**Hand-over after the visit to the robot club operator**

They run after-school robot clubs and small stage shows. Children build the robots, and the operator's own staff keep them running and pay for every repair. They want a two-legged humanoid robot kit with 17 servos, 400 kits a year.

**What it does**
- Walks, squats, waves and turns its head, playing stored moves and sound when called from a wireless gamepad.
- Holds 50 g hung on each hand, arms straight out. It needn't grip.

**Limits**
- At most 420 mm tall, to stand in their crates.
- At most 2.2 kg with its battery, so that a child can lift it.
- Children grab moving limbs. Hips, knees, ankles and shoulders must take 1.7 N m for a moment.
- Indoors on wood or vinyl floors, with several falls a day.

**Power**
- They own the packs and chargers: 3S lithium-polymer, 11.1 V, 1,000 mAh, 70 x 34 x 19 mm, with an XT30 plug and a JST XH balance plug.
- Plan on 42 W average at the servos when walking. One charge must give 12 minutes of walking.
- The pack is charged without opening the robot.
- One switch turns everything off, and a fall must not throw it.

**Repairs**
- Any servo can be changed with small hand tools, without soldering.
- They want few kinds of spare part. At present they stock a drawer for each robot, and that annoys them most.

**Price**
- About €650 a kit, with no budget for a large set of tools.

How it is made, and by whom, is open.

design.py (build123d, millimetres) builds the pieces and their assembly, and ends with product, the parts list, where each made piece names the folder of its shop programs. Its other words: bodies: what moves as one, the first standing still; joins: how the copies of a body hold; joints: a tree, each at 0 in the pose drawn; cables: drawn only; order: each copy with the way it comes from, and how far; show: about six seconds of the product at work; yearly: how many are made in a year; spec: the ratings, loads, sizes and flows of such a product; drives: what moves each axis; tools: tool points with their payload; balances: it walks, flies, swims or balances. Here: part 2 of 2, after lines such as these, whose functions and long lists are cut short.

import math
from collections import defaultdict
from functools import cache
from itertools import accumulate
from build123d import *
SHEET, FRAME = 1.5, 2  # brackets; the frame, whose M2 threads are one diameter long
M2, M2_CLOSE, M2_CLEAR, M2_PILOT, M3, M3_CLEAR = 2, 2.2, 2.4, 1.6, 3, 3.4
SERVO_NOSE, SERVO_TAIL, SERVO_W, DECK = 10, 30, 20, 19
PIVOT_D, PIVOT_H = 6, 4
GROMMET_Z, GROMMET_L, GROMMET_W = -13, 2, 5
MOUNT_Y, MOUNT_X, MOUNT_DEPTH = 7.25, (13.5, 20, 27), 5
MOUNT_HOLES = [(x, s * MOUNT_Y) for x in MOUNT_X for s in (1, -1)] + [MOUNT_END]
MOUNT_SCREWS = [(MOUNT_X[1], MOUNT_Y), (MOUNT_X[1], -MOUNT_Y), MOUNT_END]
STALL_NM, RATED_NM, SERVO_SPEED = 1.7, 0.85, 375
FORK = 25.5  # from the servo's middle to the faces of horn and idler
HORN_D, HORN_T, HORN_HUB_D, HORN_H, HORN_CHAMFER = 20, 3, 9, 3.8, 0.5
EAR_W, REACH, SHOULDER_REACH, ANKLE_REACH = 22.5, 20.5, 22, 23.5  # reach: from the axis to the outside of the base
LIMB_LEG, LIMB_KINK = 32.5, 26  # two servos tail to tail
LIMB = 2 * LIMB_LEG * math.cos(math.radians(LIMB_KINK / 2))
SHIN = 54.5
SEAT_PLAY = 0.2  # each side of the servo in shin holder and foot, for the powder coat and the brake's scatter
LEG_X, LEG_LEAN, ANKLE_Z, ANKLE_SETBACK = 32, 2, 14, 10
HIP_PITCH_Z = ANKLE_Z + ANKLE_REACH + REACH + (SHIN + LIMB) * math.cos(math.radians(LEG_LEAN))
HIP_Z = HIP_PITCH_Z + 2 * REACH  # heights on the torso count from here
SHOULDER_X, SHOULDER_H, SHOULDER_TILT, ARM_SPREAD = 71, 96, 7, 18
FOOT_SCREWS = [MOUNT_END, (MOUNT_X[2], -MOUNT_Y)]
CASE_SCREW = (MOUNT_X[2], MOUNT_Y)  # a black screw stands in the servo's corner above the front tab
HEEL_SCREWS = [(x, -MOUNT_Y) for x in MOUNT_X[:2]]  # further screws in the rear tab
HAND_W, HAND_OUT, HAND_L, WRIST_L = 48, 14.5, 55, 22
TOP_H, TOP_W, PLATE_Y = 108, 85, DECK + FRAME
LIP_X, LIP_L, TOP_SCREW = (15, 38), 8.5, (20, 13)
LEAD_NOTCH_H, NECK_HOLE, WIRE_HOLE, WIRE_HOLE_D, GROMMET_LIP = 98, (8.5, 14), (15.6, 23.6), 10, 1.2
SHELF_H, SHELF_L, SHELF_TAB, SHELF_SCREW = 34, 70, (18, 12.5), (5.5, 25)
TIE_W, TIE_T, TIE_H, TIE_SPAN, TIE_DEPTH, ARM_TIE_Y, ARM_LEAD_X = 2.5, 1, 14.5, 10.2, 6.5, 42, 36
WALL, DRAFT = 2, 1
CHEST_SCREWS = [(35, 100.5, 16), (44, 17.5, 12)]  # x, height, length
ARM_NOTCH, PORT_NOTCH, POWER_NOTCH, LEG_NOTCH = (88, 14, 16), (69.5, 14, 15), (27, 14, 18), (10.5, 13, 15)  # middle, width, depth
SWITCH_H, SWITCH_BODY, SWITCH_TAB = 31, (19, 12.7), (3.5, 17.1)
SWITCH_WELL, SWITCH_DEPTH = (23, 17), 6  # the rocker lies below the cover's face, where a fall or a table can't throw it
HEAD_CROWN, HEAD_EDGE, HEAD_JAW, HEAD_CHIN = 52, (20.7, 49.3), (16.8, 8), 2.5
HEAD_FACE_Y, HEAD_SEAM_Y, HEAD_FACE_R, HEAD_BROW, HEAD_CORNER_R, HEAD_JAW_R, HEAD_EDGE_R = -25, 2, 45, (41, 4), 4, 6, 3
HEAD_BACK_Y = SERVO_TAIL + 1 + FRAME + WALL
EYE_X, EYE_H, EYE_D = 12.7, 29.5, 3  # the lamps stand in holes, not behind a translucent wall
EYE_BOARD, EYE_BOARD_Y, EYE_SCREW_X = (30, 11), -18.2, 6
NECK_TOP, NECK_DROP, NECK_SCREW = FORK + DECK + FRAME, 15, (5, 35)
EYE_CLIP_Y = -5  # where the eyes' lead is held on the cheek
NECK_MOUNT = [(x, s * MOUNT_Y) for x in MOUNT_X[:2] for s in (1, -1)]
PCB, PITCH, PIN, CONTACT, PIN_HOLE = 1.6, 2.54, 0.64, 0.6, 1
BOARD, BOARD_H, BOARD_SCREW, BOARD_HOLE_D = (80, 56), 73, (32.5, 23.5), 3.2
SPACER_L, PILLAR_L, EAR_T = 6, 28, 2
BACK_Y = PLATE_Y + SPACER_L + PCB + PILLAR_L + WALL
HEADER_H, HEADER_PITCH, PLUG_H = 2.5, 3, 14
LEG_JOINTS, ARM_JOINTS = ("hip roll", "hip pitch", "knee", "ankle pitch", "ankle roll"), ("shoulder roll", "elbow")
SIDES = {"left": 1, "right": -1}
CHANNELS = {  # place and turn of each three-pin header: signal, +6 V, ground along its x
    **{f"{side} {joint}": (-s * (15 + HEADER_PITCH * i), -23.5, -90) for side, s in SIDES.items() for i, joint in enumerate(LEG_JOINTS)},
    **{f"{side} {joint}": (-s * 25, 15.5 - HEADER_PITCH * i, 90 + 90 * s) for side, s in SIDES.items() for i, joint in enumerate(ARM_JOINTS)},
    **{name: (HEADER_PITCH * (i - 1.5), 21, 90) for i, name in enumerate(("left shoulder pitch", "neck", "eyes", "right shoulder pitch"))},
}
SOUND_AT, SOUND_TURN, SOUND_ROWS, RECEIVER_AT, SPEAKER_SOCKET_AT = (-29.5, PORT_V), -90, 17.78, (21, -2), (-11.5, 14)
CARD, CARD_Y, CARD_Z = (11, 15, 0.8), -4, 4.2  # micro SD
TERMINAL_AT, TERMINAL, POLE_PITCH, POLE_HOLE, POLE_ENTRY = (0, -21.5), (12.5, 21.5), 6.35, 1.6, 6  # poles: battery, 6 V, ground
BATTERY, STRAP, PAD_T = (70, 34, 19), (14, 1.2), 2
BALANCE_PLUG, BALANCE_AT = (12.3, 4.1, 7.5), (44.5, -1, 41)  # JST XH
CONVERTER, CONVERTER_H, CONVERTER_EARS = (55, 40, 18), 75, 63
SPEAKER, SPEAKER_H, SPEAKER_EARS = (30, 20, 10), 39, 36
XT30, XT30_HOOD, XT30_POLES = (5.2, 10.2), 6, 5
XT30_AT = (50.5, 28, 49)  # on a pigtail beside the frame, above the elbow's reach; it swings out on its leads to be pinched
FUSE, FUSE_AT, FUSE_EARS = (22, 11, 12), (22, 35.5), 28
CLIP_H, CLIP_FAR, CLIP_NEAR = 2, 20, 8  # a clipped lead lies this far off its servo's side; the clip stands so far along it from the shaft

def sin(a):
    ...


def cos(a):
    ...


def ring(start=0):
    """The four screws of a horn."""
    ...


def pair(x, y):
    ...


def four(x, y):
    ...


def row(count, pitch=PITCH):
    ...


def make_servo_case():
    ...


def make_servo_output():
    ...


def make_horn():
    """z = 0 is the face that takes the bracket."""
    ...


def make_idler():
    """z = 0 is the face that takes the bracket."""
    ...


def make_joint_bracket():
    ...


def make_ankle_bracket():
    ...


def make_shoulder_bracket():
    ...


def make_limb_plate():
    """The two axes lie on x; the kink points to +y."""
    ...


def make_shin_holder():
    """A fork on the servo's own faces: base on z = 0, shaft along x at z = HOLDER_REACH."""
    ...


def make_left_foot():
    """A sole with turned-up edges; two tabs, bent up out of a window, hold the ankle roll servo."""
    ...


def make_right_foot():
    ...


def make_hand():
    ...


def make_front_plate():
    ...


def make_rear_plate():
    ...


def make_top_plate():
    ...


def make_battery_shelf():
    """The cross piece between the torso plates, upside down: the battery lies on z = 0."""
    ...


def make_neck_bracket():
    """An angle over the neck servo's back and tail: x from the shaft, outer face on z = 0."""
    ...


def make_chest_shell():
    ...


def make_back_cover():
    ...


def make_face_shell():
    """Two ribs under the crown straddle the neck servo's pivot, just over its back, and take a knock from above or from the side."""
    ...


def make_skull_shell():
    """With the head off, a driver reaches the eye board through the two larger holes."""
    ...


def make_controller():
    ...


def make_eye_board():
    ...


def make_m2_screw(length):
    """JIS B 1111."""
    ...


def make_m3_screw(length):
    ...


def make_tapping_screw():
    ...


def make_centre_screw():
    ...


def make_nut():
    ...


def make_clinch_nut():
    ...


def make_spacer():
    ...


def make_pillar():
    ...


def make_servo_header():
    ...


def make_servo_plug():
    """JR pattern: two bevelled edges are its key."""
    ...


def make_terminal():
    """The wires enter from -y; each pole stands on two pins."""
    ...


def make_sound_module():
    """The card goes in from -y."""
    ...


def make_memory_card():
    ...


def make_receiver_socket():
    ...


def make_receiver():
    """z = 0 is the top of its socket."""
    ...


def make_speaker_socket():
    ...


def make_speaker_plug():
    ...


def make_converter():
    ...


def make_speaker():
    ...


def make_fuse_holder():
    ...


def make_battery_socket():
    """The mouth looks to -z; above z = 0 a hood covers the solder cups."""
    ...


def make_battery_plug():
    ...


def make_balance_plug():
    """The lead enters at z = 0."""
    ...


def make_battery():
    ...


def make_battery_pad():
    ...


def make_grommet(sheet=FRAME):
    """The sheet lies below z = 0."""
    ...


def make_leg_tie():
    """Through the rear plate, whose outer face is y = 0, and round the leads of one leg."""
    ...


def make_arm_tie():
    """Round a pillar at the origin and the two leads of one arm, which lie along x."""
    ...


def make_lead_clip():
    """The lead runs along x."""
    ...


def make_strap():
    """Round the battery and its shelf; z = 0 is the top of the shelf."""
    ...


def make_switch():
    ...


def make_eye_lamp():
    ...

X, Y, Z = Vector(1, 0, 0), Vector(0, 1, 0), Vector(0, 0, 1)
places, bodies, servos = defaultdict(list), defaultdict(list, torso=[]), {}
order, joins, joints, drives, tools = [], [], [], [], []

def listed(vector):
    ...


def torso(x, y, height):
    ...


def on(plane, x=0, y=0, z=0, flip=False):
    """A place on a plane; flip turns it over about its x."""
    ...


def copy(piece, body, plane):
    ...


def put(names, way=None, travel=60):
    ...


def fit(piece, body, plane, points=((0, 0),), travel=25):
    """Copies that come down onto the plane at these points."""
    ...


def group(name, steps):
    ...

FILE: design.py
class Servo:
    """One axis: a servo in the case's body, turning the horn's body. plane: z along the shaft, x to the tail; fork: x toward the bracket's base."""

    def __init__(self, name, middle, shaft, tail, fork, case, horn, parent, axis, span):
        self.plane, self.fork, self.case, self.horn = Plane(middle, tail, shaft), Plane(middle, fork, shaft), case, horn
        self.unit = [copy("Servo case", case, self.plane), copy("Servo output", horn, self.fork)]
        servos[name] = self
        joints.append({"name": name, "type": "hinge", "on": parent, "moves": horn if parent == case else case, "at": listed(middle), "axis": listed(axis), "range": list(span)})
        drives.append({"joint": name, "by": self.unit, "rated": RATED_NM, "peak": STALL_NM, "speed": SERVO_SPEED, "brake": False})

    def face(self, side, z, plane=None):
        return on(plane or self.plane, z=side * z, flip=side < 0)

    def screws(self, side, points=MOUNT_SCREWS, play=0):
        sheet = FRAME if self.case in ("torso", "head") else SHEET
        return fit("Screw M2x6", self.case, self.face(side, DECK + play + sheet), [(x, side * y) for x, y in points])

    def fit_horn(self):
        """The servo is driven to mid-travel, and its horn pushed on as it stands at the middle of the joint's range.
        25 teeth and four holes give steps of 3.6 degrees; what is left over is stored in the controller as that joint's trim."""
        joins.append([horn := copy("Horn", self.horn, on(self.fork, z=FORK, flip=True)), self.unit[1], "press"])
        return [put(horn, self.plane.z_dir, 25)]

    def fit_clip(self, toward, along):
        """On the side of the case that looks that way; it holds the lead inside the circle that the bracket's base sweeps."""
        self.side, self.clip = math.copysign(1, self.plane.y_dir.dot(toward)), along
        seat = Plane(self.plane.from_local_coords((along, self.side * SERVO_W / 2, GROMMET_Z)), self.plane.x_dir, self.plane.y_dir * self.side)
        joins.append([clip := copy("Lead clip", self.case, seat), self.unit[0], "glue"])
        return put(clip, seat.z_dir, 15)

    def fit_discs(self):
        idler = put(copy("Idler", self.horn, on(self.fork, z=-FORK)), -self.plane.z_dir, 25)
        return [*self.fit_horn(), idler, fit("Centre screw", self.case, self.face(-1, DECK + PIVOT_H))]

    def bracket(self, reach=REACH):
        """The outside of the bracket's base, z toward the axis."""
        return Plane(self.fork.origin + self.fork.x_dir * reach, self.fork.z_dir, -self.fork.x_dir)

    def horn_screws(self):
        return [fit("Centre screw", self.horn, self.face(1, FORK, self.fork)), fit("Screw M2x4", self.horn, self.face(1, FORK + SHEET, self.fork), ring())]

    def ear_screws(self):
        return [*self.horn_screws(), fit("Tapping screw", self.horn, self.face(-1, FORK + SHEET, self.fork), ring())]


def bolted(name, body, first, second, nut_side):
    """Two sheets base to base, with four screws and nuts."""
    return group(name, [put(first), put(second, -nut_side.z_dir, 40), fit("Screw M2x5", body, on(nut_side, z=-SHEET, flip=True), ring(45)), fit("Nut", body, on(nut_side, z=SHEET), ring(45))])


def limb(name, upper, lower, lead_side, clips):
    """Two servos between a pair of plates."""
    middle, along = (upper.plane.origin + lower.plane.origin) / 2, (lower.plane.origin - upper.plane.origin).normalized()
    plane = Plane(middle, along, along.cross(upper.plane.x_dir).normalized())
    near, far = (copy("Limb plate", name, on(plane, z=z)) for z in (-DECK - SHEET, DECK))
    up = round(plane.z_dir.dot(upper.plane.z_dir))
    return group(name, [put(near), put(upper.unit, plane.z_dir), upper.screws(-up), put(lower.unit, plane.z_dir), lower.screws(-up),
                        put(far, plane.z_dir, 30), upper.screws(up), lower.screws(up), *upper.fit_discs(), *lower.fit_discs(),
                        *[servo.fit_clip(lead_side, along) for servo, along in clips]])


def leg(side, s):
    foot, ankle, shin, thigh, hip = (f"{side} {part}" for part in ("foot", "ankle", "shin", "thigh", "hip"))
    x, a, out = s * LEG_X, LIMB_KINK / 2, X * s
    down = lambda forward=0: Vector(0, -sin(LEG_LEAN + forward), -cos(LEG_LEAN + forward))
    top = Vector(x, 0, HIP_PITCH_Z)
    # Ranges count from the standing pose. Outward, forward, toes up and a bending knee are positive; inward, a leg needs the other to give way.
    hip_roll = Servo(f"{side} hip roll", Vector(x, 0, HIP_Z), -Y, Z, -Z, "torso", hip, "torso", Y * -s, (-15, 60))
    hip_pitch = Servo(f"{side} hip pitch", top, out, down(a), Z, thigh, hip, hip, -X, (-30 - LEG_LEAN, 90 - LEG_LEAN))
    knee = Servo(f"{side} knee", top + down() * LIMB, out, -down(-a), down(), thigh, shin, thigh, X, (0, 110))
    pitch = Servo(f"{side} ankle pitch", top + down() * (LIMB + SHIN), out, -down(), -Z, shin, ankle, shin, -X, (LEG_LEAN - 55, LEG_LEAN + 55))
    heel = pitch.plane.origin.Y + ANKLE_SETBACK
    roll = Servo(f"{side} ankle roll", Vector(x, heel, ANKLE_Z), -Y, out, Z, foot, ankle, ankle, Y * -s, (-30, 30))
    sole = copy(f"{side.capitalize()} foot", foot, Plane((x, heel, 0)))
    tab = lambda points: [(u, s * v) for u, v in points]
    ankle_cross = bolted(ankle + " cross", ankle, copy("Joint bracket", ankle, pitch.bracket()), copy("Ankle bracket", ankle, roll.bracket(ANKLE_REACH)), pitch.bracket())
    hip_cross = bolted(hip + " cross", hip, copy("Joint bracket", hip, hip_roll.bracket()), copy("Joint bracket", hip, hip_pitch.bracket()), hip_roll.bracket())
    forks = bolted(shin + " forks", shin, copy("Joint bracket", shin, knee.bracket()), copy("Shin holder", shin, on(knee.bracket(), flip=True)), knee.bracket())
    shin = group(shin, [put(forks), put(pitch.unit, down()), *[pitch.screws(end, play=SEAT_PLAY) for end in (1, -1)], *pitch.fit_discs(), pitch.fit_clip(Y, CLIP_FAR)])
    thigh = limb(thigh, hip_pitch, knee, Y, [(hip_pitch, CLIP_NEAR), (knee, CLIP_FAR)])
    return group(f"{side} leg", [
        put(sole), put(roll.unit, Z), roll.screws(1, tab(FOOT_SCREWS), SEAT_PLAY), roll.screws(-1, tab(FOOT_SCREWS + HEEL_SCREWS), SEAT_PLAY),
        fit("Case screw", foot, roll.face(1, DECK), tab([CASE_SCREW])), *roll.fit_discs(),
        put(ankle_cross, Z), *roll.ear_screws(), put(shin, Z), *pitch.ear_screws(), put(thigh, Z), *knee.ear_screws(), put(hip_cross, Z), *hip_pitch.ear_screws()])


def arm(side, s):
    shoulder, upper, fore = (f"{side} {part}" for part in ("shoulder", "upper arm", "forearm"))
    out, down = Vector(s * cos(SHOULDER_TILT), 0, sin(SHOULDER_TILT)), Vector(s * sin(SHOULDER_TILT), 0, -cos(SHOULDER_TILT))
    hang = lambda a: Vector(s * sin(a), 0, -cos(a))
    top = torso(s * SHOULDER_X, 0, SHOULDER_H)
    Servo(f"{side} shoulder pitch", top - out * (SHOULDER_REACH + FORK), out, down, down + Y, "torso", shoulder, "torso", out * -s, (-90, 90))
    roll = Servo(f"{side} shoulder roll", top, -Y, hang(ARM_SPREAD + LIMB_KINK / 2), -out, upper, shoulder, shoulder, Y * -s, (-10 - ARM_SPREAD, 150 - ARM_SPREAD))
    elbow = Servo(f"{side} elbow", top + hang(ARM_SPREAD) * LIMB, -Y, -hang(ARM_SPREAD - LIMB_KINK / 2), -Z, upper, fore, upper, Y * -s, (-90, 90))
    hand = Plane(elbow.bracket().origin + X * s * HAND_OUT, -Z, X * -s)
    tools.append({"on": (name := copy("Hand", fore, hand)), "at": listed(hand.from_local_coords((HAND_L + 15, 0, HAND_OUT))), "payload_kg": 0.05})
    # The wrist's screws are driven from the open fork, with their nuts inside the hand
    forearm = bolted(fore, fore, name, copy("Joint bracket", fore, elbow.bracket()), on(elbow.bracket(), flip=True))
    return group(f"{side} arm", [put(limb(upper, roll, elbow, X * s, [(elbow, CLIP_FAR)])), put(forearm, -Z), *elbow.ear_screws()])


legs, arms = ({side: build(side, s) for side, s in SIDES.items()} for build in (leg, arm))

# Head: the neck servo stands upside down inside it, with its horn on the top plate
neck = Servo("neck", torso(0, 0, TOP_H + FORK), -Z, Y, X + Y, "head", "torso", "torso", Z, (-90, 90))
face, skull = Plane(torso(0, 0, TOP_H), X, -Y), Plane(torso(0, 0, TOP_H), -X, Y)
eye_plane = on(face, 0, EYE_H, -EYE_BOARD_Y)
eye_board, face_shell, skull_shell = copy("Eye board", "head", on(eye_plane, z=-PCB)), copy("Face shell", "head", face), copy("Skull shell", "head", skull)
lamps = [copy("Eye lamp", "head", on(eye_plane, x).rotated((0, 90, 0))) for x in (EYE_X, -EYE_X)]
jaw, temple = (torso(-x, HEAD_SEAM_Y, TOP_H + h) for x, h in (HEAD_JAW, HEAD_EDGE))
inward = Y.cross(temple - jaw).normalized()
cheek = Plane(jaw + (temple - jaw) * ((EYE_H - HEAD_JAW[1]) / (HEAD_EDGE[1] - HEAD_JAW[1])) + inward * WALL, Y * cos(DRAFT) - inward * sin(DRAFT), inward * cos(DRAFT) + Y * sin(DRAFT))
eye_clip = on(cheek, EYE_CLIP_Y - HEAD_SEAM_Y)
clip = copy("Lead clip", "head", eye_clip)
# The eyes' lead is clipped in the open face. The halves are then cemented at their lap joint, and go on and off the neck as one, with the lead
joins += [[lamp, eye_board, "solder"] for lamp in lamps] + [[skull_shell, face_shell, "glue"], [clip, face_shell, "glue"]]
eyes = group("eyes", [put(eye_board), put(lamps, -Y, 15)])
head = group("head", [put(face_shell), put(eyes, Y, 40), fit("Tapping screw", "head", on(eye_plane, z=-PCB, flip=True), pair(EYE_SCREW_X, 0)),
                      put(clip, eye_clip.z_dir, 10), put(skull_shell, Y, 30)])
top_face = Plane(torso(0, 0, TOP_H))
top_plate, bushes = copy("Top plate", "torso", on(top_face, z=-SHEET)), fit("Neck grommet", "torso", top_face, pair(*NECK_HOLE))
joins += [[bush, top_plate, "snap"] for bush in bushes["put"]]
top = group("top", [put(neck.unit), put(copy("Neck bracket", "head", on(neck.plane, z=-DECK - FRAME)), Z, 30), neck.screws(-1, NECK_MOUNT), *neck.fit_horn(),
                    put(group("top plate", [put(top_plate), bushes]), -Z, 20), *neck.horn_screws()])

# Controller with its sockets.
front, rear = Plane(torso(0, 0, 0), X, -Y), Plane(torso(0, 0, 0), -X, Y)
front_face, rear_face = on(front, z=PLATE_Y), on(rear, z=PLATE_Y)
pcb = on(rear_face, 0, BOARD_H, SPACER_L + PCB)
controller = copy("Controller", "torso", on(pcb, z=-PCB))
sockets = {name: Plane(pcb.from_local_coords((u, v)), pcb.x_dir * cos(turn) + pcb.y_dir * sin(turn), Y) for name, (u, v, turn) in CHANNELS.items()}
headers = [copy("Servo header", "torso", plane) for plane in sockets.values()]
plugs = [copy("Servo plug", "torso", on(plane, z=HEADER_H)) for plane in sockets.values()]
sound = on(pcb, *SOUND_AT).rotated((0, SOUND_TURN, 0))
soldered = [copy(piece, "torso", at) for piece, at in (("Power terminal", on(pcb, *TERMINAL_AT)), ("Sound module", sound),
                                                       ("Receiver socket", on(pcb, *RECEIVER_AT)), ("Speaker socket", on(pcb, *SPEAKER_SOCKET_AT)))]
plugged = [copy("Receiver", "torso", on(pcb, *RECEIVER_AT, 8.5)), copy("Speaker plug", "torso", on(pcb, *SPEAKER_SOCKET_AT))]
card = copy("Memory card", "torso", on(sound, 0, CARD_Y, CARD_Z))
joins += [[name, controller, "solder"] for name in headers + soldered] + [[a, b, "press"] for a, b in zip(plugs + [card] + plugged, headers + soldered[1:])]
board = group("controller", [put(controller), put(headers[::2], Y, 15), put(headers[1::2], Y, 15), put(soldered, Y, 15)])

cover, switch = copy("Back cover", "torso", rear), copy("Main switch", "torso", on(rear, 0, SWITCH_H, BACK_Y - SWITCH_DEPTH))
back = group("back", [put(cover), put(switch, Y, 30)])
shelf_top = Plane(torso(0, 0, SHELF_H))
battery, pad, strap = copy("Battery", "torso", on(shelf_top, z=PAD_T)), copy("Battery pad", "torso", shelf_top), copy("Battery strap", "torso", shelf_top)
inlet = Plane(torso(*XT30_AT), Z, Y)
socket, plug = copy("Battery socket", "torso", inlet), copy("Battery plug", "torso", inlet)
balance = Plane(torso(*BALANCE_AT), Z, -Y)
fuse = on(rear_face, -FUSE_AT[0], FUSE_AT[1])
shelf = copy("Battery shelf", "torso", on(shelf_top, flip=True))
joins += [[switch, cover, "snap"], [plug, socket, "press"], [pad, shelf, "glue"], [strap, battery, "tie"], [strap, shelf, "tie"]]
clinched = {"Rear plate": put([copy("Spacer", "torso", on(rear, u, BOARD_H + v, DECK)) for u, v in four(*BOARD_SCREW)], -Y, 20),
            "Front plate": fit("Clinch nut", "torso", on(rear, z=-DECK), pair(CONVERTER_EARS / 2, CONVERTER_H))}
plates = {}
for piece, outer, inner in (("Rear plate", rear_face, front), ("Front plate", front_face, rear)):
    plate, grommets = copy(piece, "torso", on(inner, z=-PLATE_Y)), fit("Grommet", "torso", outer, pair(*WIRE_HOLE))
    joins += [[grommet, plate, "snap"] for grommet in grommets["put"]] + [[name, plate, "press"] for name in clinched[piece]["put"]]
    plates[piece] = group(piece.lower(), [put(plate), clinched[piece], grommets])
# The ties are drawn a little wide round the leads that they pull tight
pillars, ties = fit("Pillar", "torso", pcb, four(*BOARD_SCREW)), []
for (side, s), pillar in zip(SIDES.items(), pillars["put"][1::-1]):
    at = torso(s * BOARD_SCREW[0], ARM_TIE_Y, BOARD_H + BOARD_SCREW[1])
    toward = torso(s * ARM_LEAD_X, ARM_TIE_Y, BOARD_H + CHANNELS[f"{side} elbow"][1]) - at
    ties += [copy("Leg tie", "torso", Plane(torso(s * LEG_NOTCH[0], PLATE_Y, TIE_H))), copy("Arm tie", "torso", Plane(at, toward, Y))]
    joins += [[ties[-2], "Rear plate-1", "tie"], [ties[-1], pillar, "tie"]]
hips, pitches = ([servos[f"{side} {joint}"] for side in SIDES] for joint in ("hip roll", "shoulder pitch"))


def flange_screws(servo, y):
    """Through a torso plate's side flange, on the side of the servo that looks along y."""
    return servo.screws(1, [(x, MOUNT_Y * round(servo.plane.y_dir.dot(y))) for x in MOUNT_X[::2]])


order += [
    put(plates["Rear plate"]),
    *[step for servo in hips for step in (put(servo.unit, -Y), servo.screws(-1))],
    *[step for servo in pitches for step in (put(servo.unit, -Y), flange_screws(servo, Y))],
    put(group("shelf", [put(shelf), put(pad, Z, 15), put(battery, Z, 30), {"put": [strap], "in_place": "wound"}]), -Y), fit("Screw M2x4", "torso", rear_face, pair(*SHELF_SCREW)),
    put(plates["Front plate"], -Y, 40), fit("Screw M2x4", "torso", front_face, pair(*SHELF_SCREW)),
    *[step for servo in hips for step in (servo.screws(1), *servo.fit_discs())],
    *[step for servo in pitches for step in (flange_screws(servo, -Y), *servo.fit_horn())],
    put(copy("Balance plug", "torso", balance), X, 15),
    put(top, Z), fit("Screw M2x4", "torso", top_face, four(*TOP_SCREW), 60),
]
for side, pitch, hip in zip(SIDES, pitches, hips):
    roll = servos[f"{side} shoulder roll"]
    order += [put(copy("Shoulder bracket", roll.horn, roll.bracket(SHOULDER_REACH)), pitch.plane.z_dir), *pitch.horn_screws(),
              put(arms[side], pitch.plane.z_dir), *roll.ear_screws(), put(legs[side], -Z), *hip.ear_screws()]
order += [
    put(copy("Converter", "torso", on(front_face, 0, CONVERTER_H)), -Y), fit("Screw M3x6", "torso", on(front_face, 0, CONVERTER_H, EAR_T), pair(CONVERTER_EARS / 2, 0)),
    put(copy("Speaker", "torso", on(front_face, 0, SPEAKER_H)), -Y), fit("Screw M2x4", "torso", on(front_face, 0, SPEAKER_H, EAR_T), pair(SPEAKER_EARS / 2, 0)),
    put(copy("Fuse holder", "torso", fuse), Y), fit("Screw M2x4", "torso", on(fuse, z=EAR_T), pair(FUSE_EARS / 2, 0)),
    put(board, Y, 30), pillars,
    put(head, Z), fit("Screw M2x4", "head", on(skull, z=HEAD_BACK_Y), pair(*NECK_SCREW)),
    put(plugs[::2], Y, 30), put(plugs[1::2], Y, 30), put(plugged, Y, 30), {"put": ties, "in_place": "tied"},
    put(back, Y), fit("Screw M3x6", "torso", on(rear, 0, BOARD_H, BACK_Y), four(*BOARD_SCREW)),
    put(copy("Chest shell", "torso", front), -Y),
    *[fit(f"Screw M2x{length}", "torso", on(front, z=DECK + length), pair(x, h)) for x, h, length in CHEST_SCREWS],
    put(card, X, 25), put(group("XT30", [put(socket), put(plug, -Y, 15)]), X, 15),
]


# ---------------------------------------------------------------- leads
# A route lists its corners, each on a body; the lead is rounded at every corner. s mirrors a route to the right side.

CORE_D, POWER_D, RAIL_D, WRAP_D, PLUG_RUN = 1.2, 2.4, 3, 8.5, 6.4  # 1.5 mm2 from the battery, 2.5 mm2 on the 6 V side
TIGHT_R, EDGE_R = 3 * CORE_D, 4 * CORE_D  # a flat lead bent on its flat, and on its edge
WRAP_PITCH = 12
ORANGE, RED, BROWN, DARK = "#f08a1c plastic", "#c8281a plastic", "#4a2416 plastic", "black plastic"
LEG_BUNDLES = {  # x, y, height: the right leg's bundle hangs between the legs, the left one's behind its own leg
    "right": [("shin", -3, 22, -156), ("shin", 2.5, 26, -118), ("thigh", -7, 28, -80), ("thigh", 5, 29, -44)],
    "left": [("shin", 10, 26, -156), ("shin", 10, 30, -128), ("thigh", 16, 30, -70), ("thigh", 14, 30, -44)]}
# The arms' loops stand behind the forks' rear ears, clear of their sweep
ARM_BUNDLES = {"right": [(105, 33, 9), (125, 34, 7), (121.5, 34, 38), (112, 34, 61), (93, 36, 80)], "left": [(101, 32, 25), (114, 34, 22), (114, 35, 40), (102, 37, 60), (88, 37, 77)]}
# The shoulder's lead arches free over its bracket; as the arm rises it folds into the 8.5 between its grommet and the bracket's base
ARCH_RISE, SHOULDER_ARCH = 10, (51, 20, 114)
UNDER_TOP = 104.2  # leads run out of the torso at this height, over the controller's edge
OVER_PLUGS = PLATE_Y + SPACER_L + PCB + HEADER_H + PLUG_H + PLUG_RUN
# Loops of slack behind the ankles, hips and shoulders and under the top plate
ANKLE_LOOP = [(16.4, 13, 9), (8, 20, 12), (7, 40, 12), (5, 34, 34)]  # x, and back and up from the roll servo
HIP_LOOP = [(12, 34, -26), (12, 64, -52), (12, 62, -2)]
SHOULDER_LOOP = [(47.5, 32, 103), (47.5, 44, 94), (47.5, 57, 58), (47.5, 41, 56)]
ELBOW_LOOP = [(68, 44, 86), (52, 57, 82), (51.5, 57, 55), (51.5, 41, 55)]
NECK_LOOP = [(11.8, 14, TOP_H + 6), (10, 14.5, TOP_H - 4), (13, 14.5, 68), (HEADER_PITCH / 2, 14.5, 68), (HEADER_PITCH / 2, 14.5, UNDER_TOP)]
cables = []


def rounded_route(corners, radius):
    """Body, point and heading wherever a bend begins or ends. A corner may bring its own radius."""
    owners, spots, radii = zip(*[(*corner, radius)[:3] for corner in corners])
    ways, spans = zip(*[((b - a).normalized(), (b - a).length) for a, b in zip(spots, spots[1:])])
    need = [0, *(math.tan(math.radians(a.get_angle(b)) / 2) for a, b in zip(ways, ways[1:])), 0]
    marks = [(owners[0], spots[0], ways[0])]
    for i in range(1, len(spots) - 1):
        cut = need[i] * min(radii[i], spans[i - 1] / (need[i - 1] + need[i]), spans[i] / (need[i] + need[i + 1]))
        marks += [(owners[i], spots[i] - ways[i - 1] * cut, ways[i - 1]), (owners[i], spots[i] + ways[i] * cut, ways[i])]
    marks.append((owners[-1], spots[-1], ways[-1]))
    return marks[:1] + [m for m, following in zip(marks[1:], marks[2:]) if min((following[1] - m[1]).length, (m[1] - spots[0]).length) > 0.5] + marks[-1:]


def cable(d, finish, marks):
    cables.append({"d": d, "finish": finish, "through": [[body, listed(at), listed(way)] for body, at, way in marks]})


def lead(corners, finishes, d=CORE_D, across=Vector(1, 2, 3), pitch=None, poles=None, radius=40):
    """Cores side by side along one route; they start in a row across, and twist in the torso to end in the row of the plug's poles."""
    marks, sideways = rounded_route(corners, radius), []
    for (_, _, last), (_, _, way) in zip(marks[:1] + marks, marks):
        if (normal := last.cross(way)).length > 1e-6:
            across = across.rotate(Axis((0, 0, 0), normal), last.get_angle(way))
        sideways.append(across := (across - way * across.dot(way)).normalized())
    if poles:
        twist = sideways[-1].get_signed_angle(poles, marks[-1][2])
        run = [0, 0, *accumulate((b[1] - a[1]).length * (a[0] == "torso") for a, b in zip(marks[1:], marks[2:]))]
        sideways = [v.rotate(Axis((0, 0, 0), way), twist * along / run[-1]) for v, (_, _, way), along in zip(sideways, marks, run)]
    for finish, shift in zip(finishes, row(len(finishes), pitch or d)):
        cable(d, finish, [(body, at + v * shift, way) for (body, at, way), v in zip(marks, sideways)])


def wrap(corners, finish, seam_finish):
    """Spiral wrap: a sleeve, and the edge of its strip that winds round it."""
    marks, seam = rounded_route(corners, 40), []
    cable(WRAP_D, finish, marks)
    path = Edge.make_spline([at for _, at, _ in marks])
    count = round(4 * path.length / WRAP_PITCH)
    for i in range(count + 1):
        at, way = path @ (i / count), path % (i / count)
        out = way.cross(Y).normalized().rotate(Axis((0, 0, 0), way), 90 * i)
        body = min(marks, key=lambda mark: (mark[1] - at).length)[0]
        seam.append((body, at + out * WRAP_D / 2, (way * WRAP_PITCH + way.cross(out) * math.pi * WRAP_D).normalized()))
    cable(0.6, seam_finish, seam)


def route(body, *points, s=1):
    """Corners on one body, by x, y and height over the hip axis."""
    return [(body, torso(s * x, y, h)) for x, y, h in points]


def to_plug(name, along=0):
    top = sockets[name].from_local_coords((along, 0, HEADER_H + PLUG_H))
    return [("torso", top + Y * PLUG_RUN), ("torso", top)]


def on_servo(servo, x, y, back=0, radius=40):
    return servo.case, servo.plane.from_local_coords((x, y, GROMMET_Z - back)), radius


def round_nose(servo, side):
    """From the first bend, close round the case's corner to its side: 2 inside the circle that a bracket's base sweeps."""
    return [on_servo(servo, -SERVO_NOSE - GROMMET_L - TIGHT_R, side * 8), on_servo(servo, -SERVO_NOSE - 0.5, side * (SERVO_W / 2 + CLIP_H))]


def clipped(servo):
    """Round the nose and through the clip, behind which it turns away."""
    return [*round_nose(servo, servo.side), on_servo(servo, servo.clip + 2 + EDGE_R, servo.side * (SERVO_W / 2 + CLIP_H), radius=EDGE_R)]


def servo_lead(name, corners, straight=TIGHT_R):
    servo, nose = servos[name], -SERVO_NOSE - GROMMET_L
    lead([on_servo(servo, nose, 0), on_servo(servo, nose - straight, 0), *corners, *to_plug(name)], (ORANGE, RED, BROWN), across=servo.plane.z_dir, poles=sockets[name].x_dir)


for side, s in SIDES.items():
    foot, thigh, shoulder, upper = (f"{side} {part}" for part in ("foot", "thigh", "shoulder", "upper arm"))
    hip_roll, hip_pitch, knee, ankle_pitch, ankle_roll, _, elbow = (servos[f"{side} {joint}"] for joint in LEG_JOINTS + ARM_JOINTS)
    bundle = [(f"{side} {part}", torso(s * x, y, h)) for part, x, y, h in LEG_BUNDLES[side]]
    wrap(bundle, "#d8b8b8 plastic", "#a88888 plastic")
    tied = PLATE_Y + TIE_DEPTH / 2
    loop = route(f"{side} hip", *HIP_LOOP, s=s) + route("torso", (LEG_NOTCH[0], tied, -2), (LEG_NOTCH[0], tied, TIE_H + 7), s=s)
    heel = ankle_roll.plane.origin.Y
    branches = {  # each lead's own corners, and the corner of bundle and loop at which it joins them
        "hip roll": (route("torso", (22, 13, -15.6), (13, 13, -14), s=s), -2),
        "hip pitch": (clipped(hip_pitch) + route(thigh, (18, 24, -61), s=s), 4),
        "knee": (clipped(knee), 3),
        "ankle pitch": (clipped(ankle_pitch), 1),
        "ankle roll": (route(foot, *[(x, heel + y, ANKLE_Z + up - HIP_Z) for x, y, up in ANKLE_LOOP], s=s), 0)}
    for (joint, (branch, first)), lane in zip(branches.items(), row(len(branches), CORE_D)):
        name = f"{side} {joint}"
        shared, x = [(body, at + X * s * lane) for body, at in (bundle + loop)[first:]], abs(CHANNELS[name][0])
        servo_lead(name, branch + shared + route("torso", (x + 1, 43, 24), (x + 1, OVER_PLUGS, 40), s=s))
    notch = lambda joint, x: route("torso", *[(*at, BOARD_H + CHANNELS[f"{side} {joint}"][1]) for at in ((x, 33), (ARM_LEAD_X, 33), (ARM_LEAD_X, OVER_PLUGS))], s=s)
    arch = route(shoulder, SHOULDER_ARCH, s=s) + route("torso", *SHOULDER_LOOP, s=s)
    servo_lead(f"{side} shoulder roll", arch + notch("shoulder roll", SHOULDER_LOOP[-1][0]), ARCH_RISE)
    behind = on_servo(elbow, elbow.clip + 2 + EDGE_R, elbow.side * (SERVO_W / 2 + CLIP_H), 19.5, EDGE_R)
    outside = route(upper, *ARM_BUNDLES[side], s=s)
    servo_lead(f"{side} elbow", clipped(elbow) + [behind] + outside + route("torso", *ELBOW_LOOP, s=s) + notch("elbow", ELBOW_LOOP[-1][0]))
    if side == "right":
        wrap([(upper, outside[1][1] + Z * 13), *outside[2:]], "#dcd0dc plastic", "#a898a8 plastic")
    servo_lead(f"{side} shoulder pitch", route("torso", (6, 9, UNDER_TOP), (5, 31, UNDER_TOP), (1.5 * HEADER_PITCH, OVER_PLUGS, UNDER_TOP), s=s))

under_head = lambda s: route("head", (12.3, 12, TOP_H + 14), s=s) + [(*corner, 6) for corner in route("torso", *NECK_LOOP, (HEADER_PITCH / 2, OVER_PLUGS, UNDER_TOP), s=s)]
neck_side = neck.plane.y_dir.dot(X)
servo_lead("neck", round_nose(neck, neck_side) + [on_servo(neck, 8, neck_side * (SERVO_W / 2 + CLIP_H), radius=2 * EDGE_R)] + under_head(1))
eye_lead = route("head", *[(0, y, TOP_H + EYE_H) for y in (EYE_BOARD_Y + PCB, EYE_BOARD_Y + PCB + TIGHT_R)]) + [("head", eye_clip.from_local_coords((x, 0, CLIP_H))) for x in (-8, 12)]
# In the eyes' plug, red takes the middle pole (6 V) and black the third (ground); the signal pole stays empty
lead(eye_lead + under_head(-1) + to_plug("eyes", PITCH / 2), (DARK, RED), across=Z, pitch=1.6, poles=-sockets["eyes"].x_dir, radius=5)


def wire(finish, *points, d=POWER_D):
    lead(route("torso", *points), [finish], d, radius=3.2 * d)


def through_pelvis(s, lane, y):
    """From y behind the rear plate, through both grommets, to the converter."""
    x, h, end = s * (WIRE_HOLE[0] + lane), WIRE_HOLE[1] + 0.5, s * (20.5 + 1.2 * lane)
    return [(x, y, h), (x, -34.5, h), (end, -34, 40), (end, -34, CONVERTER_H - CONVERTER[1] / 2)]


def pole(number, lane=0):
    """Into the controller's terminal: a point below it, and the wire's end."""
    x, y, h = pcb.from_local_coords((TERMINAL_AT[0] + row(3, POLE_PITCH)[number], TERMINAL_AT[1], POLE_ENTRY + lane)) - Z * HIP_Z
    return lambda below: [(x, y, h - below), (x, y, h)]


inlet_x, cups_y, (plus_h, minus_h) = XT30_AT[0], XT30_AT[1] + XT30_HOOD, (XT30_AT[2] + d for d in row(2, XT30_POLES))
for finish, h in ((RED, plus_h), (DARK, minus_h)):
    wire(finish, (BATTERY[0] / 2, -13, h), (inlet_x + 1, -15, h), (inlet_x, XT30_AT[1] - 24, h), (inlet_x, XT30_AT[1] - 15, h))
x, y, h = BALANCE_AT
lead(route("torso", (BATTERY[0] / 2, 12, h), (x, 12, h), (x, y, h)), (RED, "yellow plastic", "blue plastic", DARK), across=Z, radius=EDGE_R)
tab_x, tab_y = SWITCH_TAB[0] + 0.4, BACK_Y - SWITCH_DEPTH - SWITCH_TAB[1] + 3
wire(RED, (inlet_x, cups_y, plus_h), (inlet_x, cups_y + 10, plus_h), (inlet_x + 2, 39, 29), (39, 31.5, 31), (FUSE_AT[0] + FUSE[0] / 2, 31, 32))
wire(RED, (FUSE_AT[0] - FUSE[0] / 2, 27.5, 38), (-36, 27.5, 38), (-36, 42, SWITCH_H), (-14, tab_y, SWITCH_H), (-tab_x, tab_y, SWITCH_H))
wire(RED, (tab_x, tab_y, SWITCH_H), (12, tab_y, SWITCH_H), (39, 39, 26), (38, 41, 43), *pole(0, POWER_D / 2)(14))
wire(RED, *pole(0, -POWER_D / 2)(22)[::-1], *through_pelvis(1, -1.3, 31))
wire(DARK, (inlet_x, cups_y, minus_h), (inlet_x, cups_y + 15.5, minus_h), (inlet_x + 2, 38.5, 20.5), (30, 31, 27), *through_pelvis(1, 1.3, 31))
for finish, number, lane, below in ((RED, 1, -1.6, 12), (DARK, 2, 1.6, 9)):
    wire(finish, *pole(number)(below)[::-1], *through_pelvis(-1, lane, 32), d=RAIL_D)
x, y, h = pcb.from_local_coords((*SPEAKER_SOCKET_AT, 9)) - Z * HIP_Z
low = WIRE_HOLE[1] - 2.2
lead(route("torso", (x, y, h), (x, y + 6, h), (x, y + 3, low), (WIRE_HOLE[0], 26, low), (WIRE_HOLE[0], -28, low), (5, -28, low), (5, -28, SPEAKER_H - SPEAKER[1] / 2)), (RED, DARK), across=X, radius=6)


def step(seconds, **moves):
    return {"move": {name.replace("_", " "): angle for name, angle in moves.items()}, "seconds": seconds}


def sway(angle):
    """The hips move over the right foot, or over the left if the angle is negative; both soles stay flat."""
    return {"left_hip_roll": angle, "left_ankle_roll": -angle, "right_hip_roll": -angle, "right_ankle_roll": angle}


def bend(side, lift):
    return {f"{side}_hip_pitch": lift, f"{side}_knee": 2 * lift, f"{side}_ankle_pitch": lift}


def stride(side, s):
    """The weight goes onto the other foot first; only then is this leg lifted, with the arms swinging against it, and set down again."""
    swing = lambda angle: {"left_shoulder_pitch": -s * angle, "right_shoulder_pitch": s * angle, "neck": s * angle / 2}
    return [step(0.7, **sway(s * SWAY)), step(0.6, **bend(side, LIFT), **swing(40)), step(0.6, **bend(side, 0), **swing(0))]


def wave(left, right):
    """Shoulder roll and elbow of each arm."""
    return {f"{side}_{joint.replace(' ', '_')}": angle for side, angles in zip(SIDES, (left, right)) for joint, angle in zip(ARM_JOINTS, angles)}


SWAY, LIFT, SQUAT = 10, 38, 25


def thread(male, d, start, end, at=(0, 0)):
    return {"male": male, "d": d, "pitch": {M2: 0.4, M3: 0.5}[d], "from": [*at, start], "to": [*at, end]}


def made(folder, material, finish, **more):
    return {"folder": folder, "material": material, "finish": finish, **more}


def bought(name, finish, material, grams, **more):
    return {"bought": name, "finish": finish, "material": material, "grams": grams, **more}


if __name__ == "__main__":
    def copies(name, piece):
        return [place * piece for place in places[name]]

    assembly = Compound(children=[
        *copies("Rear plate", make_rear_plate()),  # Rear plate
        *copies("Front plate", make_front_plate()),  # Front plate
        *copies("Top plate", make_top_plate()),  # Top plate
        *copies("Battery shelf", make_battery_shelf()),  # Battery shelf
        *copies("Chest shell", make_chest_shell()),  # Chest shell
        *copies("Back cover", make_back_cover()),  # Back cover
        *copies("Neck bracket", make_neck_bracket()),  # Neck bracket
        *copies("Face shell", make_face_shell()),  # Face shell
        *copies("Skull shell", make_skull_shell()),  # Skull shell
        *copies("Eye board", make_eye_board()),  # Eye board
        *copies("Eye lamp", make_eye_lamp()),  # Eye lamp
        *copies("Servo case", make_servo_case()),  # Servo case
        *copies("Servo output", make_servo_output()),  # Servo output
        *copies("Horn", make_horn()),  # Horn
        *copies("Idler", make_idler()),  # Idler
        *copies("Joint bracket", make_joint_bracket()),  # Joint bracket
        *copies("Ankle bracket", make_ankle_bracket()),  # Ankle bracket
        *copies("Shoulder bracket", make_shoulder_bracket()),  # Shoulder bracket
        *copies("Limb plate", make_limb_plate()),  # Limb plate
        *copies("Shin holder", make_shin_holder()),  # Shin holder
        *copies("Hand", make_hand()),  # Hand
        *copies("Left foot", make_left_foot()),  # Left foot
        *copies("Right foot", make_right_foot()),  # Right foot
        *copies("Controller", make_controller()),  # Controller
        *copies("Servo header", make_servo_header()),  # Servo header
        *copies("Servo plug", make_servo_plug()),  # Servo plug
        *copies("Power terminal", make_terminal()),  # Power terminal
        *copies("Sound module", make_sound_module()),  # Sound module
        *copies("Memory card", make_memory_card()),  # Memory card
        *copies("Receiver socket", make_receiver_socket()),  # Receiver socket
        *copies("Receiver", make_receiver()),  # Receiver
        *copies("Speaker socket", make_speaker_socket()),  # Speaker socket
        *copies("Speaker plug", make_speaker_plug()),  # Speaker plug
        *copies("Speaker", make_speaker()),  # Speaker
        *copies("Converter", make_converter()),  # Converter
        *copies("Fuse holder", make_fuse_holder()),  # Fuse holder
        *copies("Main switch", make_switch()),  # Main switch
        *copies("Battery", make_battery()),  # Battery
        *copies("Battery pad", make_battery_pad()),  # Battery pad
        *copies("Grommet", make_grommet()),  # Grommet
        *copies("Neck grommet", make_grommet(SHEET)),  # Neck grommet
        *copies("Leg tie", make_leg_tie()),  # Leg tie
        *copies("Arm tie", make_arm_tie()),  # Arm tie
        *copies("Lead clip", make_lead_clip()),  # Lead clip
        *copies("Battery strap", make_strap()),  # Battery strap
        *copies("Battery socket", make_battery_socket()),  # Battery socket
        *copies("Battery plug", make_battery_plug()),  # Battery plug
        *copies("Balance plug", make_balance_plug()),  # Balance plug
        *copies("Spacer", make_spacer()),  # Spacer
        *copies("Clinch nut", make_clinch_nut()),  # Clinch nut
        *copies("Pillar", make_pillar()),  # Pillar
        *copies("Centre screw", make_centre_screw()),  # Centre screw
        *copies("Tapping screw", make_tapping_screw()),  # Tapping screw
        *copies("Case screw", make_m2_screw(4)),  # Case screw
        *copies("Screw M2x4", make_m2_screw(4)),  # Screw M2x4
        *copies("Screw M2x5", make_m2_screw(5)),  # Screw M2x5
        *copies("Screw M2x6", make_m2_screw(6)),  # Screw M2x6
        *copies("Screw M2x12", make_m2_screw(12)),  # Screw M2x12
        *copies("Screw M2x16", make_m2_screw(16)),  # Screw M2x16
        *copies("Screw M3x6", make_m3_screw(6)),  # Screw M3x6
        *copies("Nut", make_nut()),  # Nut
    ])

ALLOY, WHITE, BLACK = "aluminium 5052-H32", "#ececee paint", "#1c1c1e anodised"
SERVO = "digital robot servo 6 V 2 A, 1.7 N m, 0.16 s/60 deg, 200 deg, metal gears 280:1, two ball bearings, 5k potentiometer, 25T, rear pivot"

product = {
    "name": "Humanoid robot, 17 servos",
    "yearly": 400,
    "pieces": {
        **{name: made(name.lower().replace(" ", "_"), ALLOY, WHITE) for name in ("Joint bracket", "Ankle bracket", "Shoulder bracket", "Shin holder", "Hand", "Left foot", "Right foot")},
        **{name: made(name.lower().replace(" ", "_"), ALLOY, BLACK) for name in ("Limb plate", "Front plate", "Rear plate", "Top plate", "Battery shelf", "Neck bracket")},
        **{name: made(name.lower().replace(" ", "_"), "ABS", "#f0f0ec plastic") for name in ("Chest shell", "Back cover", "Face shell", "Skull shell")},
        "Controller": made("controller", "FR4", "green plastic"),
        "Eye board": made("eye_board", "FR4", "green plastic"),
        "Servo case": bought(SERVO, "#1e1e20 plastic", "PA6-GF30", 57, threads=[thread(False, M3, -DECK - PIVOT_H, -DECK + 4)]
                             + [thread(False, M2, s * DECK, s * (DECK - MOUNT_DEPTH), at) for s in (1, -1) for at in MOUNT_HOLES]),
        "Servo output": bought(SERVO, "brass", "brass C360", 3, threads=[thread(False, M3, FORK - 0.3, FORK - 7.5)]),
        "Horn": bought("25T servo disc horn 20 mm, push fit, four M2 on 14 mm", BLACK, "aluminium 6061-T6", 2.3, threads=[thread(False, M2, 0, HORN_T, listed(at)) for at in ring()]),
        "Idler": bought("idler disc 19 mm for a 6 mm rear pivot", "black plastic", "acetal (POM)", 1),
        "Eye lamp": {"bought": "LED 3", "finish": "#7080ff plastic"},
        "Servo header": bought("pin header connector 1 x 3, 2.54 mm, brass contacts, 3 A", "black plastic", "PBT-GF30", 0.2),
        "Servo plug": bought("JR servo plug, 3 poles, 3 A", "black plastic", "PA6", 0.4),
        "Power terminal": bought("screw terminal, 3 poles, 6.35 mm, 4 mm2, 41 A", "green plastic", "PA6", 9),
        "Sound module": bought("MP3 module 3.3 V with card holder and amplifier, DFPlayer Mini", "blue plastic", "FR4", 4),
        "Memory card": bought("micro SD card", "black plastic", "PC", 0.25),
        "Receiver socket": bought("pin socket 1 x 6, 2.54 mm", "black plastic", "PBT-GF30", 0.5),
        "Receiver": bought("2.4 GHz gamepad receiver module 3.3 V, plug-in", "blue plastic", "FR4", 4),
        "Speaker socket": bought("JST XH socket, 2 poles", "white plastic", "PA6", 0.3),
        "Speaker plug": bought("JST XH plug, 2 poles", "white plastic", "PA6", 0.2),
        "Speaker": bought("box speaker 30 x 20, 8 ohm 1 W", "black plastic", "ABS", 7),
        "Converter": bought("step-down converter 7-26 V to 6 V, 25 A lasting, 50 A peak, common ground, in a finned case", "aluminium", "aluminium 6063-T6", 74),
        "Fuse holder": bought("fuse holder with mini blade fuse 15 A 32 V", "black plastic", "PA6", 5),
        "Main switch": bought("snap-in rocker switch 21 x 15, 16 A, 50 A inrush", "black plastic", "PA6", 4),
        "Battery": bought("lithium-polymer battery 3S 11.1 V 1000 mAh 35C with balance lead, and a protection board that reads its own thermistor", "#2a4d9b plastic", "PVC", 88),
        "Battery pad": bought("self-adhesive foam pad 70 x 30 x 2", "black foam", "foam", 0.4),
        **{name: bought(f"rubber grommet for a 10 mm hole in {sheet} mm sheet, bore 8", "black rubber", "rubber", 0.3) for name, sheet in (("Grommet", FRAME), ("Neck grommet", SHEET))},
        **{name: bought("cable tie 2.5 x 100, cut off at its head", "black plastic", "PA6", 0.1) for name in ("Leg tie", "Arm tie")},
        "Lead clip": bought("self-adhesive clip for a flat 4 mm lead", "black plastic", "PA6", 0.2),
        "Battery strap": bought("hook-and-loop strap 14 x 250", "black fabric", "fabric", 2),
        "Battery socket": bought("XT30 cable socket with hood, 15 A lasting, 30 A peak", "yellow plastic", "PA6", 1.5),
        "Battery plug": bought("XT30 plug, 15 A lasting, 30 A peak", "yellow plastic", "PA6", 1),
        "Balance plug": bought("JST XH plug, 4 poles, on the battery's balance lead", "white plastic", "PA6", 0.3),
        "Spacer": {"bought": "STANDOFF M3x8"},
        "Clinch nut": {"bought": "CLINCH M3"},
        "Pillar": bought("hexagon standoff M3 x 28, male-female", "brass", "brass C360", 5, threads=[thread(True, M3, 0, -6), thread(False, M3, PILLAR_L, PILLAR_L - 7)]),
        "Centre screw": bought("flanged servo horn screw M3x6 with nylon locking patch", "blackened steel", "steel", 0.6, threads=[thread(True, M3, 0, -6)]),
        **{f"Screw M2x{length}": {"bought": f"pan head screw JIS B 1111 M2x{length} with nylon locking patch", "finish": "zinc steel", "material": "steel",
                                  "threads": [thread(True, M2, 0, -length)]} for length in (4, 5, 6, 12, 16)},
        "Case screw": bought("pan head screw JIS B 1111 M2x4, black", "blackened steel", "steel", 0.15, threads=[thread(True, M2, 0, -4)]),
        "Tapping screw": {"bought": "TAPPING 2x6"},
        "Screw M3x6": {"bought": "ISO7045 M3x6"},
        "Nut": {"bought": "ISO4032 M2"},
    },
    "bodies": dict(bodies),
    "joins": joins,
    "joints": joints,
    "drives": drives,
    "tools": tools,
    "balances": True,
    # Battery rail, 11.1 V (9.6 to 12.6), 35 A at most: pack -> XT30 -> 15 A fuse -> main switch -> the terminal's battery pole -> converter, all in 1.5 mm2.
    # It carries 4 A walking, 11 A with every servo at rated torque, and 26 A for moments with all at stall, when a low pack (10.5 V) still gives 8.8 V.
    # Servo rail, 6 V, 25 A lasting and 50 A peak: converter -> 2.5 mm2 -> the terminal's other two poles -> the controller's planes. The 17 servos take
    # 7 A walking, 17 A at rated torque and 34 A at stall. Each header has a resettable fuse of its own (holds 2 A, trips at 3.5 A; the eyes' holds 0.2 A).
    # Logic rail, 3.3 V, 0.5 A, for processor, receiver and sound module: a switching regulator on the battery pole, so it outlasts a dip of the servo rail.
    # The processor reads the battery pole, and sounds the buzzer below 10.5 V.
    # Each servo holds its own driver and potentiometer, and has one three-core lead (orange signal, red 6 V, brown ground) to the header of its name.
    # There are no brakes; the main switch cuts all drives.
    # The leads of hip pitch, knee, ankle pitch and elbow are clipped on their servos; those of all limbs are tied at the torso.
    # Each has a loop for its joints' range; the neck's and the eyes' slide in their grommets.
    # The switch's wires are soldered to its tabs, and long enough for the back cover to swing aside.
    # The pack is charged in place, through its XT30 and balance plugs. Both plugs and the strap's closure are on the left, where it also slides out.
    # A servo's own lead is 300 long; the four of the ankles and the two of the elbows each go on through a 150 mm JR extension
    "cables": cables,
    "order": order,
    "show": [
        {"light": True, "seconds": 0.2},
        *stride("left", 1), *stride("right", -1),
        step(0.9, neck=50, **sway(0), **wave((105, 55), (50, -50))),
        step(0.9, neck=-50, **bend("left", SQUAT), **bend("right", SQUAT), **wave((50, -50), (105, 55))),
        step(0.7, neck=0, **bend("left", 0), **bend("right", 0), **wave((100, 45), (100, 45))),
        step(0.8, **wave((0, 0), (0, 0))),
    ],
    "spec": {"size": [None, None, 370], "grams": 1840, "volts": 11.1, "watts": 42,
             "loads": [{"joint": joint, "newton_metres": STALL_NM} for joint in ("left hip roll", "left knee", "left ankle roll", "left shoulder roll")]},
}
